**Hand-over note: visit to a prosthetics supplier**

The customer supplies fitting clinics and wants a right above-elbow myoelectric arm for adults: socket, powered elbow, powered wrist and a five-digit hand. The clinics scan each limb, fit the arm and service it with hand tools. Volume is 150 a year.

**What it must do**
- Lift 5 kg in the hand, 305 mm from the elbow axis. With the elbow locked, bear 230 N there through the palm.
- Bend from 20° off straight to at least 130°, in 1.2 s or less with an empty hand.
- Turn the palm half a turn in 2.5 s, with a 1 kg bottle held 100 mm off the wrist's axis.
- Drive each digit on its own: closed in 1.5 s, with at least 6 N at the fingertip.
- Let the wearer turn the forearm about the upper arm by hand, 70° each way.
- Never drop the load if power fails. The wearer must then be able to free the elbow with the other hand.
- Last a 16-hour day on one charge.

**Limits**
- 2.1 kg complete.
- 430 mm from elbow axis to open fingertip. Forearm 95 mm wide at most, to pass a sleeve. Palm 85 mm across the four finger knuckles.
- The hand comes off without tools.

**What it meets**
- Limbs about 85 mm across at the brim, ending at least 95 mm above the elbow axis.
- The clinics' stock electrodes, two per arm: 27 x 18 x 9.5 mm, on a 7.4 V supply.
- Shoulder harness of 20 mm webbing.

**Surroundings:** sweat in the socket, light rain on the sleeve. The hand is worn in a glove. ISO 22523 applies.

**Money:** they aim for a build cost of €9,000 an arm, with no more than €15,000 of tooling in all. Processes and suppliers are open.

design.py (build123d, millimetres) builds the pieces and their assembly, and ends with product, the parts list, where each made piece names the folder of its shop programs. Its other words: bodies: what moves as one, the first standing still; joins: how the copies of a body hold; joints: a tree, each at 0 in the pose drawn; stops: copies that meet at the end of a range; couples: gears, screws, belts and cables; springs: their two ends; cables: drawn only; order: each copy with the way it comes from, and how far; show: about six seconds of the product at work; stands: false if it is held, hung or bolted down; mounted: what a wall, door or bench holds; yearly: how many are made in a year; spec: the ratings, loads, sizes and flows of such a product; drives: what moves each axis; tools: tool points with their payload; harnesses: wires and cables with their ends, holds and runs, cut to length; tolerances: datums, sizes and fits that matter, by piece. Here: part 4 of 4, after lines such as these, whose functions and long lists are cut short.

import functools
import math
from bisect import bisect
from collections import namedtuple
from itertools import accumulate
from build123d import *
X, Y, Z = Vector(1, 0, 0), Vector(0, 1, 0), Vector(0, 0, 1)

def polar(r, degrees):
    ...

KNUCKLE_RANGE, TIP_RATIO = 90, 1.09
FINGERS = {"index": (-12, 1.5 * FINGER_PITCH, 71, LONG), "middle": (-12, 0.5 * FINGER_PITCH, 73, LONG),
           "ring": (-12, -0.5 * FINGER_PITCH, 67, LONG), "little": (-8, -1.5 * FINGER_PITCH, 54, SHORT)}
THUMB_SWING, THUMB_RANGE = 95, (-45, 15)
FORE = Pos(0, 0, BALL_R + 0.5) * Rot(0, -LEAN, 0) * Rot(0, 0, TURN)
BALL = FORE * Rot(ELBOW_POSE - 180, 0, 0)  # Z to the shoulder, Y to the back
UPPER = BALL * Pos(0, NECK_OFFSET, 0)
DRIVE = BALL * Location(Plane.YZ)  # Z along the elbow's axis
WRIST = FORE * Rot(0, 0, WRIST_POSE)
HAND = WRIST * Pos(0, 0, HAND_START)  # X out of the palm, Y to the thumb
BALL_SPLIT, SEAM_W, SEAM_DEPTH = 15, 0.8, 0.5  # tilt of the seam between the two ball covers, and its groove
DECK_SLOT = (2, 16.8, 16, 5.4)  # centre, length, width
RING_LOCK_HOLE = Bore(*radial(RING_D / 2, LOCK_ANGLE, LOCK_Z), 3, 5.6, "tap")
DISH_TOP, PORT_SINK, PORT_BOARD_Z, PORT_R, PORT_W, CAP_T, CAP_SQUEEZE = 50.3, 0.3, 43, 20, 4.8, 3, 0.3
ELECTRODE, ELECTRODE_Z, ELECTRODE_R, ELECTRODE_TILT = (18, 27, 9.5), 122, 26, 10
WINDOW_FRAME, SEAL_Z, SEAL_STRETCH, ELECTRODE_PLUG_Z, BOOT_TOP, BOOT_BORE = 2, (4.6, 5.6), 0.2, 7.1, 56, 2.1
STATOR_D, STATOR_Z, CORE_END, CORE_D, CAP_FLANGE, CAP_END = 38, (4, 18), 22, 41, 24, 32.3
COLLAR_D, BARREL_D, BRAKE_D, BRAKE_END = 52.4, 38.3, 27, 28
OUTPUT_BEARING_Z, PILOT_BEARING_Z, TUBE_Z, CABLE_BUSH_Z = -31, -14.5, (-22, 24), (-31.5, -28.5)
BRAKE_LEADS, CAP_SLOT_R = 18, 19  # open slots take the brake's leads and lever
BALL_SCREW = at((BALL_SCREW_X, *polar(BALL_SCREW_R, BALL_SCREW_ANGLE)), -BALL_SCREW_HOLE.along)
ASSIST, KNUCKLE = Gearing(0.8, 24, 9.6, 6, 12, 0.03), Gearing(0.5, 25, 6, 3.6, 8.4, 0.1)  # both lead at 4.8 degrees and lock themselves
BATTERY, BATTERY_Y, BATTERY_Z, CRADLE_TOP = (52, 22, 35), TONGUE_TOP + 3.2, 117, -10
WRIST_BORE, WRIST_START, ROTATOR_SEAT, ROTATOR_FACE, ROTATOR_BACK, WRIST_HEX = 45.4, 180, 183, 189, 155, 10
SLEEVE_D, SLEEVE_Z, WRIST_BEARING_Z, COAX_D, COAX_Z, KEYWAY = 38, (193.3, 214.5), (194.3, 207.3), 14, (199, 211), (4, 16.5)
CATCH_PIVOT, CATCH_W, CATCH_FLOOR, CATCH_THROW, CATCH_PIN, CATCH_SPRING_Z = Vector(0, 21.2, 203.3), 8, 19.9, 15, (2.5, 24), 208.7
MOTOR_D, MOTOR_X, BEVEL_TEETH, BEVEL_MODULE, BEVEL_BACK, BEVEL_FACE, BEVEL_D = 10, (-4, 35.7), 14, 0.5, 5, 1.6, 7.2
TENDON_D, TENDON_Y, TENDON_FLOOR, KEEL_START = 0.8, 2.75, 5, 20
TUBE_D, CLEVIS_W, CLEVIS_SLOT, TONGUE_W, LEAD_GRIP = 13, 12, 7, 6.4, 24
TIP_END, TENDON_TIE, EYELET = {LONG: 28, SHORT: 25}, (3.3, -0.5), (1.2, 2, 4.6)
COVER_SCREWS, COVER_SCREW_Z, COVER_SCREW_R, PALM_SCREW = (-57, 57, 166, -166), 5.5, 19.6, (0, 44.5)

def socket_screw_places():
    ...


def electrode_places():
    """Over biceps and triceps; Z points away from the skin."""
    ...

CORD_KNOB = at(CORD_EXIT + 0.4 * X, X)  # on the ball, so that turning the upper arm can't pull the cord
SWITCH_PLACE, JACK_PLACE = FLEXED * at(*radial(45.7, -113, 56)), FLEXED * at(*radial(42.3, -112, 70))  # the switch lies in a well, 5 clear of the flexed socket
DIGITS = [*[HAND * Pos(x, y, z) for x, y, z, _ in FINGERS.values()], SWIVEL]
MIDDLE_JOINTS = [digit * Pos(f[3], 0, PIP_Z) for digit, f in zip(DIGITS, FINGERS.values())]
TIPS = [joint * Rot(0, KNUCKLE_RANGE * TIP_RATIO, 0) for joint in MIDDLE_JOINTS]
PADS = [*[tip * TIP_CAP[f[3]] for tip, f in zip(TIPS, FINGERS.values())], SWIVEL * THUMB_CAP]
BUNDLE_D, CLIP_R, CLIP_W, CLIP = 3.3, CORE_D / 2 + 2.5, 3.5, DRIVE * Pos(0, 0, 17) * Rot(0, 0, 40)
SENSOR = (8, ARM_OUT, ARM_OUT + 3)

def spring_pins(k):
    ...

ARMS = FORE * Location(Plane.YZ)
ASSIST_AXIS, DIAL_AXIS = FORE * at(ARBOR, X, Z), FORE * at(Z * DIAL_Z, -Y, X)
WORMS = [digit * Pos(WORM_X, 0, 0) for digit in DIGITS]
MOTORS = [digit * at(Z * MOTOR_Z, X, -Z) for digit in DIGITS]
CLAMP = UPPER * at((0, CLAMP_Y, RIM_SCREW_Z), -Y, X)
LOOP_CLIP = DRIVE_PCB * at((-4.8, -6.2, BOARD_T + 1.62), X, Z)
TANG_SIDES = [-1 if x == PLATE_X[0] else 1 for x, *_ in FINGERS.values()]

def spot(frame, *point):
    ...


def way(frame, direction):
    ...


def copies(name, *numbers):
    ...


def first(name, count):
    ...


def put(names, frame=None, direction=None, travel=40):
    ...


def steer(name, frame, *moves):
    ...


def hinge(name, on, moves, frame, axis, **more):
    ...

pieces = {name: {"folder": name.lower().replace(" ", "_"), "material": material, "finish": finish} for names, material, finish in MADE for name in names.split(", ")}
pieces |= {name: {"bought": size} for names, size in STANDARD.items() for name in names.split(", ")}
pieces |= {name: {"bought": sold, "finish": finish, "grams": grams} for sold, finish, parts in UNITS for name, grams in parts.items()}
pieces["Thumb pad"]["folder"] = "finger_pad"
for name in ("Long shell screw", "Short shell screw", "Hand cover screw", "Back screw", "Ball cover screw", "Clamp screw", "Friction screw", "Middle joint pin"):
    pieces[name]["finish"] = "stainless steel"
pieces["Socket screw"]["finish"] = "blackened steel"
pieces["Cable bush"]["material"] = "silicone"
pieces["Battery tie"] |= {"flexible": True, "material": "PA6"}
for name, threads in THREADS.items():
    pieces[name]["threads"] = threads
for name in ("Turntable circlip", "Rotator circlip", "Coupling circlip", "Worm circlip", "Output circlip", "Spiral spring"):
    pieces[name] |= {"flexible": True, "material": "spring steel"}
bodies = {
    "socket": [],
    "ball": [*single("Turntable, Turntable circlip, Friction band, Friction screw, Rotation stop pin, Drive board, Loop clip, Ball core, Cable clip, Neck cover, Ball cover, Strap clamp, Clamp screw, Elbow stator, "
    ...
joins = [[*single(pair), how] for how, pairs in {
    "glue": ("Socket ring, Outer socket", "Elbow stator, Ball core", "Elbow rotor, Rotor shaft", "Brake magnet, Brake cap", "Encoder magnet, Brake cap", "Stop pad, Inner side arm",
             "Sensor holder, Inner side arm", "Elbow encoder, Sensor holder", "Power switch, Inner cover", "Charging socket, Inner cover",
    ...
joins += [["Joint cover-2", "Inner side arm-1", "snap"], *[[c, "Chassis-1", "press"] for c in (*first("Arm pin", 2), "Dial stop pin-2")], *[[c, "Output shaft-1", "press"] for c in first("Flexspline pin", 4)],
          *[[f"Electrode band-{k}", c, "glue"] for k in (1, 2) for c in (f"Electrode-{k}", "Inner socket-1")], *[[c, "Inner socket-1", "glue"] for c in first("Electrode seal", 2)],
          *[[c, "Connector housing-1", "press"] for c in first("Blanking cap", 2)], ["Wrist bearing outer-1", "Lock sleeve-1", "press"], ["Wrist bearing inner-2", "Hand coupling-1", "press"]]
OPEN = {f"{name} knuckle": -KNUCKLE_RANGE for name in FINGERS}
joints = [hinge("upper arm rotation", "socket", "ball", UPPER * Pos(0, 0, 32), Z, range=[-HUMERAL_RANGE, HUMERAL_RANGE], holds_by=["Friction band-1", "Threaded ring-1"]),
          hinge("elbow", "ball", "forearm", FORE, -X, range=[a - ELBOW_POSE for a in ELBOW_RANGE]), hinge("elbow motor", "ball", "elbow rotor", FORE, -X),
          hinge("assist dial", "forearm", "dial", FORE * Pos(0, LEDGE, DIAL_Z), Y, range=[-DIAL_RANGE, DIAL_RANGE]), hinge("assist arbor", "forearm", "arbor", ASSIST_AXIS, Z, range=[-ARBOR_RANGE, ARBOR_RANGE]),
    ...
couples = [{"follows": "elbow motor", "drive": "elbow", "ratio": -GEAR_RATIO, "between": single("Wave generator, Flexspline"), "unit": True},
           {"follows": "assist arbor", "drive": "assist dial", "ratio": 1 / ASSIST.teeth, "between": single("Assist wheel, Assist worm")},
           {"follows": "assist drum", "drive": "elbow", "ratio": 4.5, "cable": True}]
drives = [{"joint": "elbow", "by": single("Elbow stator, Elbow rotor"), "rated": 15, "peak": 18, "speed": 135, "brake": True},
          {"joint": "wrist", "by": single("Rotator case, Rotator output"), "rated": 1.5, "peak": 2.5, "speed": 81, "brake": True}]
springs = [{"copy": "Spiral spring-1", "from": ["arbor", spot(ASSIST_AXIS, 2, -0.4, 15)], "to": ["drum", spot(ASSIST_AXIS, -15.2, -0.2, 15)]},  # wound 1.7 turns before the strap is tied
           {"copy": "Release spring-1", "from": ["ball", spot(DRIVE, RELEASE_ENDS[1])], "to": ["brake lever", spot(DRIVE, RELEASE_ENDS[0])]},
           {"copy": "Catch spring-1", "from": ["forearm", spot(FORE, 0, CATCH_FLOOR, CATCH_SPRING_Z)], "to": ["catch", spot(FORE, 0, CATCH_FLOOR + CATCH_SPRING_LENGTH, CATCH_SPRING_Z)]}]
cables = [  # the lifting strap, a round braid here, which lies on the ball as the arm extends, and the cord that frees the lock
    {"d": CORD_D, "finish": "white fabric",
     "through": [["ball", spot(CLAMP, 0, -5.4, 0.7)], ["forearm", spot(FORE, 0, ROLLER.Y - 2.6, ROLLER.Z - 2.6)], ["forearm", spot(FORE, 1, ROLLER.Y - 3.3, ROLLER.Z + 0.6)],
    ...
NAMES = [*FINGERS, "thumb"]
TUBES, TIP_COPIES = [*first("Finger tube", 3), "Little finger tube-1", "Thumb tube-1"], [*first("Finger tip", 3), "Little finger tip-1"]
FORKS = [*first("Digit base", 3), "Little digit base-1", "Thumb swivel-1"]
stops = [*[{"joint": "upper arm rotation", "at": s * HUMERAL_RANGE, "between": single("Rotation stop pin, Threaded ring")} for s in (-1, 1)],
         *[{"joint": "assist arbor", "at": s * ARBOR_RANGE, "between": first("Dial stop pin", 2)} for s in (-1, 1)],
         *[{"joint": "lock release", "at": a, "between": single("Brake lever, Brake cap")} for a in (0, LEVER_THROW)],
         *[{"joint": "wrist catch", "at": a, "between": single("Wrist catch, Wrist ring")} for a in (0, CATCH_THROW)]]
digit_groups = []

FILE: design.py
for k, (name, digit, tube, fork_) in enumerate(zip(NAMES, DIGITS, TUBES, FORKS), 1):
    housing, motor, shaft, screw_, wheel, spindle, keeper = (f"{n}-{k}" for n in ("Knuckle housing", "Digit gearmotor", "Gearmotor shaft", "Knuckle worm", "Knuckle wheel", "Knuckle spindle", "Bush pin"))
    bushes, mitres, sleeves = (copies(n, 2 * k - 1, 2 * k) for n in ("Worm bush", "Mitre gear", "Knuckle sleeve"))
    thumb, knuckle = name == "thumb", f"{name} knuckle"
    bodies |= {name: [housing, motor, tube, *bushes, keeper], f"{name} worm": [screw_, mitres[0]], f"{name} pinion": [shaft, mitres[1]]}
    joins += [[motor, housing, "glue"], [tube, housing, "glue"], [spindle, fork_, "press"], [mitres[0], screw_, "press"], [mitres[1], shaft, "press"], *[[c, housing, "press"] for c in (*bushes, keeper)]]
    ends = list(THUMB_RANGE) if thumb else [-KNUCKLE_RANGE, 0]
    joints += [hinge(knuckle, "thumb swivel" if thumb else "hand", name, digit, Y, range=ends),
               hinge(f"{name} worm", name, f"{name} worm", WORMS[k - 1], Z), hinge(f"{name} motor", name, f"{name} pinion", MOTORS[k - 1] * Pos(0, 0, MOTOR_X[0]), Z)]
    couples += [{"follows": f"{name} worm", "drive": knuckle, "ratio": KNUCKLE.teeth, "between": [screw_, wheel]},
                {"follows": f"{name} motor", "drive": f"{name} worm", "ratio": 1, "between": mitres[::-1]}]
    stops += [{"joint": knuckle, "at": a, "between": [housing, fork_]} for a in ends]
    drives.append({"joint": knuckle, "by": [motor, shaft], "rated": 0.98, "peak": 1.2, "speed": 75})
    steps = [{"group": f"{name} worm", "steps": [put([screw_]), put(bushes[1:], digit, Z, 10), put(mitres[:1], digit, Z, 10)]},
             {"group": f"{name} motor", "steps": [put([motor, shaft]), put(mitres[1:], digit, -X, 10)]},
             put([housing]), put(f"@{name} worm", digit, -Z, 25), put(bushes[:1], digit, -Z, 10), put([keeper], digit, Y, 15), put(f"@{name} motor", digit, X, 30), put([wheel], digit, X, 50),
             put(sleeves[:1], digit, -Y, 10), put(sleeves[1:], digit, Y, 10), put([tube], digit, X), put([fork_], digit, -Z, 20), put([spindle], digit, Y, 20)]
    if thumb:
        bodies[name].append("Thumb pad-1")
        joins.append(["Thumb pad-1", tube, "glue"])
        steps.append(put("Thumb pad", PADS[4], Z, 10))
    else:
        tip, (pad, pin, anchor, tip_pin, spring, eyelet) = TIP_COPIES[k - 1], (f"{n}-{k}" for n in ("Finger pad", "Middle joint pin", "Anchor pin", "Tip pin", "Return spring", "Tendon eyelet"))
        joint, (root, end) = MIDDLE_JOINTS[k - 1], spring_pins(k - 1)
        bodies[name] += [pin, anchor]
        bodies[f"{name} tip"] = [tip, pad, tip_pin, spring, eyelet]
        joins += [[pad, tip, "glue"], [pin, tube, "glue"], [anchor, tube, "glue"], [tip_pin, tip, "glue"], [eyelet, tip, "glue"]]
        joints.append(hinge(f"{name} middle joint", name, f"{name} tip", joint, Y, range=[-KNUCKLE_RANGE * TIP_RATIO, 0]))
        couples.append({"follows": f"{name} middle joint", "drive": knuckle, "ratio": TIP_RATIO, "cable": True})
        springs.append({"copy": spring, "from": [name, list(root)], "to": [f"{name} tip", list(end)]})
        cables += [{"d": TENDON_D, "finish": "black fabric",  # the two strands of the tendon loop, a pre-stretched aramid braid
                    "through": [["hand", spot(digit, -4, y, -1)], ["hand", spot(digit, -2.7, y, 2.4)], [name, spot(digit, 0.5, y, 3.55)],
                                *[[name, spot(digit, x, y, TENDON_FLOOR + 0.5), way(digit, X)] for x in (KEEL_START + 2, FINGERS[name][3] - 9)],
                                [name, spot(joint, -2.5, y, -2.5)], [f"{name} tip", spot(TIPS[k - 1], TENDON_TIE[0], y, TENDON_TIE[1])]]} for y in (-TENDON_Y, TENDON_Y)]
        steps += [{"group": f"{name} tip", "steps": [put([tip]), put([pad], PADS[k - 1], Z, 10), put([tip_pin, eyelet], digit, Y, 12), put([spring], Pos(), root - end, 30)]},
                  put(f"@{name} tip", TIPS[k - 1], X, 20), put([pin], digit, Y, 15), put([anchor], digit, Y, 15)]
    digit_groups.append({"group": name, "steps": steps})

order = [
    {"group": "rotor", "steps": [put("Rotor shaft"), put("Wave generator", DRIVE, Z), put("Elbow rotor", DRIVE, Z), put("Pilot bearing outer, Pilot bearing inner", DRIVE, -Z),
                                 put("Small bearing outer, Small bearing inner", DRIVE, Z)]},
    {"group": "output shaft", "steps": [put("Output shaft"), put(first("Flexspline pin", 4), DRIVE, Z)]},
    # The side arm is pressed on while the shaft's flange stands on the press's anvil, so no bearing feels the force.
    {"group": "output", "steps": [put("Gear housing"), put("Output bearing outer, Output bearing inner", DRIVE, Z), put("Output circlip", DRIVE, Z), put("@output shaft", DRIVE, Z),
                                  put("Outer side arm", DRIVE, -Z), put("Flexspline", DRIVE, Z), put(first("Flexspline screw", 8), DRIVE, Z), put("Cable tube", DRIVE, Z)]},
    {"group": "brake", "steps": [put("Brake cap"), put("Release pin", DRIVE, Z, 15), put("Cable guide", DRIVE, -Z), put("Brake magnet, Brake lever, Brake disc", DRIVE, -Z),
                                 put("Release spring", DRIVE, Z, 15), put("Encoder magnet", DRIVE, Z)]},
    {"group": "turntable", "steps": [put("Turntable"), put("Friction band", UPPER, Z), put("Rotation stop pin", UPPER, -X, 12), put("Threaded ring", UPPER, Z), put("Turntable circlip", UPPER, Z)]},
    {"group": "drum", "steps": [put("Spring drum"), put("Spiral spring", ASSIST_AXIS, Z), put("Damper rotor, Damper case", ASSIST_AXIS, Z)]},
    {"group": "arbor", "steps": [put("Assist arbor"), put("Dial stop pin", ASSIST_AXIS, Y, 15)]},
    {"group": "chassis", "steps": [put("Chassis"), put(["Dial stop pin-2"], FORE, -X, 12), put("Strap roller", FORE, Y), put("Roller pin", FORE, X), put(copies("Board spacer", 3, 4, 5), FORE, Y), put("Main board", FORE, Y),
                                   put(copies("Board screw", 3, 4, 5), FORE, Y), put("Assist worm", FORE, Y), put("Worm circlip", FORE, -Y),
                                   steer("Assist wheel", FORE, (0, 0, -2), (0, 40, 0)), put("@drum", FORE, Y),
                                   put("@arbor", FORE, -X, 50), put("Arbor clip", FORE, Y, 15), put("Battery cradle", FORE, Y), put(first("Cradle screw", 2), FORE, Y), put("Battery", FORE, Y),
                                   put("Battery tie") | {"in_place": "tied"}]},
    {"group": "inner arm", "steps": [put("Inner side arm"), put("Arm bush", FORE, X), put("Stop pad", FORE, Y, 20), put("Sensor holder", FORE, X), put("Elbow encoder", FORE, X)]},
    {"group": "inner cover", "steps": [put("Inner cover"), put("Power switch", FORE * SWITCH_PLACE, Z, 15), put("Charging socket", FORE * JACK_PLACE, Z, 15)]},
    {"group": "liner", "steps": [put("Inner socket"), *[put([c], UPPER * place, Z, 15) for name in ("Electrode seal", "Electrode", "Electrode band") for c, place in zip(first(name, 2), electrode_places())]]},
    {"group": "ports", "steps": [put("Connector housing"), put("Port board", UPPER, -Z), put(first("Port board screw", 2), UPPER, -Z), put([*first("Blanking cap", 2), "Small blanking cap-1"], UPPER, Z)]},
    {"group": "socket", "steps": [put("Outer socket"), put("Socket ring", UPPER, -Z)]},
    {"group": "catch", "steps": [put("Wrist catch"), put("Catch spring", FORE, -Y, 10)]},
    *digit_groups,
    {"group": "lock sleeve", "steps": [put("Lock sleeve"), put("Wrist bearing outer, Wrist bearing inner", HAND, -Z)]},
    {"group": "hand", "steps": [put("Hand coupling"), put(["Wrist bearing outer-2", "Wrist bearing inner-2"], HAND, -Z), put("@lock sleeve", HAND, -Z),
                                put("Coupling circlip", HAND, -Z), put("Coaxial bush", HAND, Z), put("Palm frame", HAND, Z), put(first("Foot screw", 4), HAND, Z, 70),
                                put("@thumb", HAND, Y), put("Thumb disc springs", HAND, Z), put("Thumb pivot screw", HAND, Z),
                                *[step for k, (name, s) in enumerate(zip(FINGERS, TANG_SIDES), 1) for step in (put(f"@{name}", HAND, Z, 70), put(copies("Digit screw", k), HAND, -s * X, 15))],
                                put(copies("Board spacer", 6, 7), HAND, X, 15), put("Palm board", HAND, X, 15), put(copies("Board screw", 6, 7), HAND, X, 15), put("Back cover", HAND, -X),
                                steer("Palm cover", HAND, (14, 0, 0), (8, 0, -22), (7, 0, -13), (35, 0, -9)), put("Palm screw", HAND, X, 25), put("Back screw", HAND, -X, 20),
                                *[put(copies("Hand cover screw", k), HAND, (*polar(1, a), 0), 10) for k, a in enumerate(COVER_SCREWS, 1)]]},
    put("Ball core"), put("Cable clip", CLIP, X), put("Wave washer", DRIVE, -Z), put("Elbow stator", DRIVE, -Z), put("@rotor", DRIVE, -Z), put("Circular spline", DRIVE, -Z),
    put("@output", DRIVE, -Z, 60), put(first("Housing screw", 8), DRIVE, -Z, 50), put("Cable bush", DRIVE, -Z), put("Cap pin", DRIVE, Z), put("@brake", DRIVE, Z), put(first("Cap screw", 4), DRIVE, Z),
    put("Neck cover", BALL * Rot(BALL_SPLIT, 0, 0), Z), put("@turntable", UPPER, Z), put(first("Turntable screw", 4), UPPER, Z), put("Friction screw", UPPER, Y),
    put(first("Board spacer", 2), UPPER, Z), put("Drive board", UPPER, Z), put("Loop clip", UPPER, Z), put(first("Board screw", 2), UPPER, Z), put("Strap clamp", CLAMP, Z), put("Clamp screw", CLAMP, Z),
    put("@inner arm", FORE, X), put("@chassis", FORE, Z, 60), put(first("Arm pin", 2), FORE, -X), put(first("Arm screw", 2), FORE, -X), put(copies("Arm screw", 3, 4, 5), FORE, X),
    put("Ball cover", BALL * Rot(BALL_SPLIT, 0, 0), -Z), put("Ball cover screw", BALL * BALL_SCREW, Z, 8), steer("@inner cover", FORE, (0, 23, 0), (0, 20, 20)), put(first("Inner cover screw", 2), FORE, Y), put("Forearm shell", FORE, Z, 170),
    put("Long shell screw, Short shell screw", FORE, -Y), put("Slip coupling", FORE, -Y), put("Dial", FORE, -Y), put(["Joint cover-1"], FORE, -X), put(["Joint cover-2"], FORE, X),
    put("Wrist ring", FORE, Z), put("Rotator case, Rotator output", FORE, Z, 60), put("Rotator circlip", FORE, Z), put("@hand", FORE, Z),
    steer("@catch", FORE, (0, 1.1, 0), (0, 1.25, -4.7), (0, 20, 0)) | {"turn": {"at": spot(FORE, CATCH_PIVOT), "axis": way(FORE, X), "angle": CATCH_THROW}}, put("Catch pin", FORE, X),
    put("@ports", UPPER, Z), put("Port boot", UPPER, Z, 15), steer("@socket", UPPER, (0, 0, 7), (0, 0, 33)) | {"lead": 1, "at": spot(UPPER)}, put("Ring lock screw", UPPER, -RING_LOCK_HOLE.along),
    put("@liner", UPPER, Z, 160), *[put([c], UPPER * place, Z, 15) for c, place in zip(first("Socket screw", 3), socket_screw_places())], put("Cord knob", BALL * CORD_KNOB, Z, 15)]


# ================================================================ wiring
def plug(board, ref, **more):
    return {"board": f"{board} board-1", "ref": ref, **more}


def leads(copy, frame, point, out, row, by="lead", **more):
    return {"on": copy, "by": by, "at": spot(frame, *point), "out": way(frame, out), "row": way(frame, row), **more}


def held(by, copy, frame, point, along):
    return {"by": by, "on": copy, "at": spot(frame, *point), "along": way(frame, along)}


def past(frame, *points):
    return [spot(frame, *p) for p in points]


COLOURS = {"GND": "black", "+7V4": "red", "BAT": "red", "+5V": "orange", "+3V3": "orange"}


def wires(nets, size, amps, a="a", b="b", pin=1):
    """Wires side by side, from pin 1 of a to the given pin of b and onward."""
    return [[net, f"{a}.{k + 1}", f"{b}.{k + pin}", f"{size} {COLOURS.get(net.split('_')[0], ('brown', 'grey', 'yellow', 'green', 'blue', 'white')[k])}", amps] for k, net in enumerate(nets.split())]


def link(name, after, a, b, run, cores, **holds):
    return {"name": name, "after": after, "ends": {"a": a, "b": b}, "holds": holds, "runs": [["a", *run, "b"]], "wires": cores}


def out_of_drive(copy, x, r, degrees, pitch):
    return leads(copy, BALL, (x, *polar(r, degrees)), (0, *polar(1, degrees)), X, pitch=pitch)


BICEPS, TRICEPS = (leads(c, UPPER * place, (0, -ELECTRODE[1] / 2, ELECTRODE_PLUG_Z), -Y, X, "JST SH 3", keyed="by a numbered sleeve")
                   for c, place in zip(first("Electrode", 2), electrode_places()))
ON_DECK, IN_FRAME = {"after": "Board screw-2"}, {"after": "Arm screw-5"}
harnesses = [
    # The socket is screwed on over the leads' free ends. They are plugged into the electrodes with the liner held at the brim, and the liner goes in straight, so nothing winds them up.
    {"name": "Electrodes", "after": "@ports", "ends": {"biceps": BICEPS, "triceps": TRICEPS, "b": plug("Port", "J1")},
     "holds": {"boot": {"by": "Port boot-1", "at": spot(UPPER, 0, -PORT_R, BOOT_TOP - 0.7), "along": way(UPPER, Z), "after": "Port boot-1"},
               **{name: held("tape", "Inner socket-1", UPPER, (0, s * 24.3, 94.5), (0, -s, -2.2)) | {"after": "Ring lock screw-1"} for name, s in (("front", -1), ("back", 1))}},
     "runs": [["b", 7, "boot"],
              ["biceps", 13, "front", 170, *past(UPPER, (4, -20, 82), (23, -15, 77), (28, 8, 75), (6, 27, 74), (-18, 15, 72), (-15, -5, 71), (-3, -17, 68)), "boot"],
              ["triceps", 13, "back", 170, *past(UPPER, (-4, 20, 82), (-23, 15, 78), (-27, -11, 77), (-4, -29, 75), (21, -17, 69), (14, -1, 67), (3, -16, 66)), "boot"]],
     "wires": [*wires("+7V4_E GND RAW1", "AWG30 PTFE", 0.01, "biceps"), *wires("+7V4_E GND RAW2", "AWG30 PTFE", 0.01, "triceps", pin=4)]},
    link("Turntable loop", "Board screw-2", plug("Drive", "J6", out=way(UPPER, Z)), plug("Port", "J2"),
         [14, *past(UPPER, (-11, -10, 37.5)), "clip", 62, *past(UPPER, (7, -10, 37.5), (17, -1, 41), (11, 10, 44.5), (1, 6, 45.4))],
         wires("+7V4_L>+7V4 GND DATA CURRENT", "AWG32 flex", 0.02), clip={"by": "Loop clip-1", "at": spot(LOOP_CLIP), "along": way(LOOP_CLIP, Z)}),
    link("Motor phases", "Board screw-2", out_of_drive("Elbow stator-1", 14.5, STATOR_D / 2, 19.5, 1.45), plug("Drive", "J2", out=way(UPPER, Z)),
         [65, *past(BALL, (13.5, 23.5, 8), (8, 26.5, 11), (3, 25.5, 18), (2.8, 24, 28), (2.8, 23, 36), (1.5, 16, 38.5), (0, 10, 38))], wires("PHASE_A PHASE_B PHASE_C", "AWG20 PTFE", 6.1)),
    link("Hall sensors", "Board screw-2", out_of_drive("Elbow stator-1", 14.5, STATOR_D / 2, 26, 0.7), plug("Drive", "J4", fitted_in_place=True),
         [50, *past(BALL, (14.5, 23, 11.5), (9, 29, 14), (0, 27.5, 17.5), (-1.3, 24, 24), (-1.3, 23, 31))], wires("+5V GND HALL1 HALL2 HALL3", "AWG32 PTFE", 0.02)),
    link("Brake", "Board screw-2", out_of_drive("Brake magnet-1", 26.9, BRAKE_D / 2, BRAKE_LEADS, 0.75), plug("Drive", "J5", fitted_in_place=True),
         [75, *past(BALL, (25.6, 18.5, 6.5), (23, 21.5, 9), (18, 25.5, 15), (7, 31.5, 17.5), (-3, 29, 18), (-4, 23.5, 24), (-4.5, 22.5, 31), (-7.5, 21.5, 34.3))], wires("+7V4_B COIL", "AWG30 PTFE", 0.5)),
    # It comes with both forearm plugs on, and is drawn through the open drive before the brake goes on.
    # Its loose, fine-stranded wires lie straight at mid-range and twist 1200 degrees a metre each way in the tube; the thickest bear 2000.
    {"name": "Elbow", "after": "Housing screw-8",
     "ends": {"power": plug("Drive", "J1", out=way(UPPER, (-1, 1, 1.2))) | ON_DECK, "a": plug("Drive", "J3", fitted_in_place=True) | ON_DECK,
              "supply": plug("Main", "J2", keyed="pins, where the battery's plug has sockets") | IN_FRAME, "b": plug("Main", "J3") | IN_FRAME},
     "holds": {"deck": held("glue", "Turntable-1", UPPER, (8.3, DECK_SLOT[1], 28.5), Z) | ON_DECK,
               "core": {"by": "Cable clip-1", "at": spot(CLIP, CLIP_R, 0, CLIP_W / 2), "along": way(CLIP, Z)},
               "shaft": {"by": "Cable bush-1", "at": spot(ARMS, 0, 0, sum(CABLE_BUSH_Z) / 2), "along": way(ARMS, Z), "after": "Cable bush-1"},
               "arm": held("tape", "Outer side arm-1", FORE, (-38.4, 0, 15), Z) | IN_FRAME, "ledge": held("glue", "Chassis-1", FORE, (-26.1, -8, 53), Z) | IN_FRAME},
     "runs": [["power", 22, *past(UPPER, (9, 11, 39.5), (8.3, 16, 36.5)), "deck"], ["a", 9, "deck"],
              ["deck", 21, *past(BALL, (8.6, 22.5, 21), (13, 19.5, 15.5)), "core", 94, *past(BALL, (25, 16, 15.6), (28, 10.5, 15.5), (29.8, 6, 10.4), (29.4, 1.8, 3.1), (24, 0, 0), (0, 0, 0), (-20, 0, 0)), "shaft",
               21, *past(FORE, (-36.9, 0, 1.5), (-38.4, 0, 7)), "arm", 44, *past(FORE, (-37.8, 0, 29), (-33.5, -0.5, 38), (-28, -5, 45)), "ledge"],
              ["ledge", 62, *past(FORE, (-21, -9, 60), (-10, -7, 61), (0, -4, 66), (2.5, 1, 73), (-2, 5, 74.5)), "supply"], ["ledge", 32, *past(FORE, (-23, -10, 63), (-13, -9, 65)), "b"]],
     "wires": [["+7V4>+7V4_D", "power.1", "supply.2", "AWG18 PTFE flex red", 7.9], ["GND", "power.2", "supply.1", "AWG18 PTFE flex black", 7.9], *wires("RELEASE DIR PWM RUN DATA", "AWG32 flex", 0.01)]},
    link("Elbow encoder", "Arm screw-5", leads("Elbow encoder-1", FORE, (38, 0, SENSOR[0] / 2), Z, Y, pitch=0.7), plug("Main", "J5"),
         [11.5, "arm", 60, *past(FORE, (37.1, 0, 29), (33, -0.5, 38), (26, -5, 47), (19, -9, 56))], wires("+3V3 GND ANGLE", "AWG32 PTFE", 0.02), arm=held("tape", "Inner side arm-1", FORE, (37.4, 0, 15), Z)),
    link("Battery", "Arm screw-5", leads("Battery-1", FORE, (-16.5, 1, BATTERY_Z), -Z, X, pitch=2.4), plug("Main", "J1"), [46, *past(FORE, (-16, 4, 102), (-14, 9, 88))], wires("GND BAT", "AWG16 PTFE", 10.7)),
    link("Thermistor", "Arm screw-5", leads("Battery-1", FORE, (-10, 3.5, BATTERY_Z), -Z, X, pitch=0.8), plug("Main", "J7"),
         [56, *past(FORE, (-9, 4, 102), (-7.5, 4.5, 89), (-5.8, -3, 82))], wires("GND THERM", "AWG28 PTFE", 0.01)),

    {"name": "Switch and charger", "after": "Charging socket-1",
     "ends": {"switch": leads("Power switch-1", FORE * SWITCH_PLACE, (0, 0, -9), -Z, X, "solder", pitch=1.3), "charger": leads("Charging socket-1", FORE * JACK_PLACE, (0, 0, -11), -Z, X, "solder", pitch=2),
              "b": plug("Main", "J4")},
     "runs": [["switch", 68, *past(FORE, (-24.5, -8, 77), (-25.5, -5, 88), (-23, -9, 94), (-22, -12, 84), (-19, -11, 68)), "b"], ["charger", 80, *past(FORE, (-22, -1, 95), (-21, -6, 105), (-24.5, -12, 97), (-24.5, -12, 76), (-18, -9, 64)), "b"]],
     "wires": [*wires("GND SWITCH LAMP STATE", "AWG30 PTFE", 0.01, "switch"), *wires("GND CHARGE", "AWG28 PTFE", 0.3, "charger", pin=5)]},
    link("Wrist", "Arm screw-5", plug("Main", "J6"), leads("Rotator case-1", FORE, (0, 8.2, ROTATOR_BACK), -Z, X, "JST EH 6"),
         [45, *past(FORE, (15, -4, 68), (23, -1, 73), (26, -0.5, 84)), "post", 31, *past(FORE, (24.5, 4.5, 110)), "cell", 110, *past(FORE, (18, 11, 135), (6, 19, 135), (-10, 17, 128), (-15, 12, 116), (-4, 10, 114), (0, 9, 132))],
         wires("FROM_HAND M1A M1B +7V4_H GND TO_HAND", "AWG24 PTFE", 2.4), post=held("glue", "Chassis-1", FORE, (26, -0.25, 94), Z), cell=held("tape", "Battery-1", FORE, (21, BATTERY_Y + BATTERY[1] + 1.75, 121), Z)),
    link("Hand", "Board screw-7", leads("Coaxial bush-1", WRIST, (0, 0, COAX_Z[1]), Z, Y, pitch=1), plug("Palm", "J6"), [42, *past(HAND, (3, 0, 8), (10.5, -1, 16))], wires("+7V4 GND FROM_HAND TO_HAND", "AWG24 PTFE", 2.4))]

# Each motor's leads lie in the keel of its tube and loop round the knuckle in a sleeve: plug, free length, way through the palm.
DIGIT_LOOPS = {"index": (4, 74, [(0, 27, 72), (0, 30, 60), (0, 24, 49), (3, 13, 45)]), "middle": (3, 75, [(0, 8, 74), (0, 8, 65), (1, 14, 56), (4.5, 6, 45)]),
               "ring": (2, 68, [(0, -9, 69), (0, -9, 62), (1, -1, 55), (5, -7, 44)]), "little": (1, 58, [(3, -26, 55), (1, -29, 45), (2, -27, 35), (5, -19, 34)]),
               "thumb": (5, 67, [(1.5, 49.5, 47), (3, 43, 41.5), (6, 32, 41), (8, 22, 41), (5, 13, 39)])}
for k, (name, digit, tube) in enumerate(zip(NAMES, DIGITS, TUBES), 1):
    ref, free, points = DIGIT_LOOPS[name]
    harnesses.append({"name": f"{name.capitalize()} motor", "after": tube,
                      "ends": {"a": leads(f"Digit gearmotor-{k}", digit, (MOTOR_X[1] + 0.9, 0, 10.5), -Z, Y, pitch=0.7),
                               "b": plug("Palm", f"J{ref}", after="Board screw-7", fitted_in_place=True, keyed="by a numbered sleeve")},
                      "holds": {"keel": {"by": tube, "at": spot(digit, LEAD_GRIP, 0, 6.1), "along": way(digit, X)}},
                      "runs": [["a", 18, *past(digit, (36.2, 0, 6.5), (32, 0, 6)), "keel"], {"via": ["keel", free, *past(HAND, *points), "b"], "cover": "sleeve"}],
                      "wires": [[f"M{ref}{s}", f"a.{p}", f"b.{p}", "AWG30 flex black", 0.7] for p, s in enumerate("AB", 1)]})

LOAD_LEVER = 305  # from the elbow to the grip, at which the loads are rated
PINCH = {**OPEN, "index knuckle": -34, "middle knuckle": -34}
product = {
    "name": "Myoelectric above-elbow prosthetic arm with five-finger hand",
    "yearly": 150,
    "pieces": pieces, "bodies": bodies, "joins": joins, "joints": joints, "couples": couples, "drives": drives, "springs": springs, "order": order,
    "tolerances": {"together": [["Chassis", "Outer side arm"]]},  # their dowel holes are reamed as a pair
    "stops": stops, "cables": cables, "harnesses": harnesses,
    "tools": [{"on": "Palm frame-1", "at": spot(FORE, 0, 0, LOAD_LEVER), "payload_kg": 5}],
    "stands": False, "mounted": ["Inner socket-1"],  # worn on the limb; the shoulder harness is sewn to its wearer's measure
    "show": [{"move": {"elbow": -85, **OPEN, "thumb knuckle": -45}, "seconds": 1.5}, {"move": {"wrist": 70, "thumb swing": 85, "upper arm rotation": 30}, "seconds": 1},
             {"move": {**PINCH, "thumb knuckle": -30}, "seconds": 1}, {"move": {"elbow": -10, "wrist": -40, "upper arm rotation": 0}, "seconds": 1.5},
             {"move": {**OPEN, "thumb knuckle": -40, "assist dial": 90}, "seconds": 0.8}, {"move": {"thumb swing": 0, "wrist": 0}, "seconds": 0.6},
             {"move": {"elbow": 0, "thumb knuckle": 0, **dict.fromkeys(OPEN, 0)}, "seconds": 1.2}],
    "spec": {"grams": 1900,
             "volts": 7.4, "run_hours": 16,
             "loads": [{"on": "Palm frame-1", "newtons": 230, "way": way(FORE, -Y), "at": spot(FORE, 0, 0, LOAD_LEVER)}]}}  # what the locked elbow carries
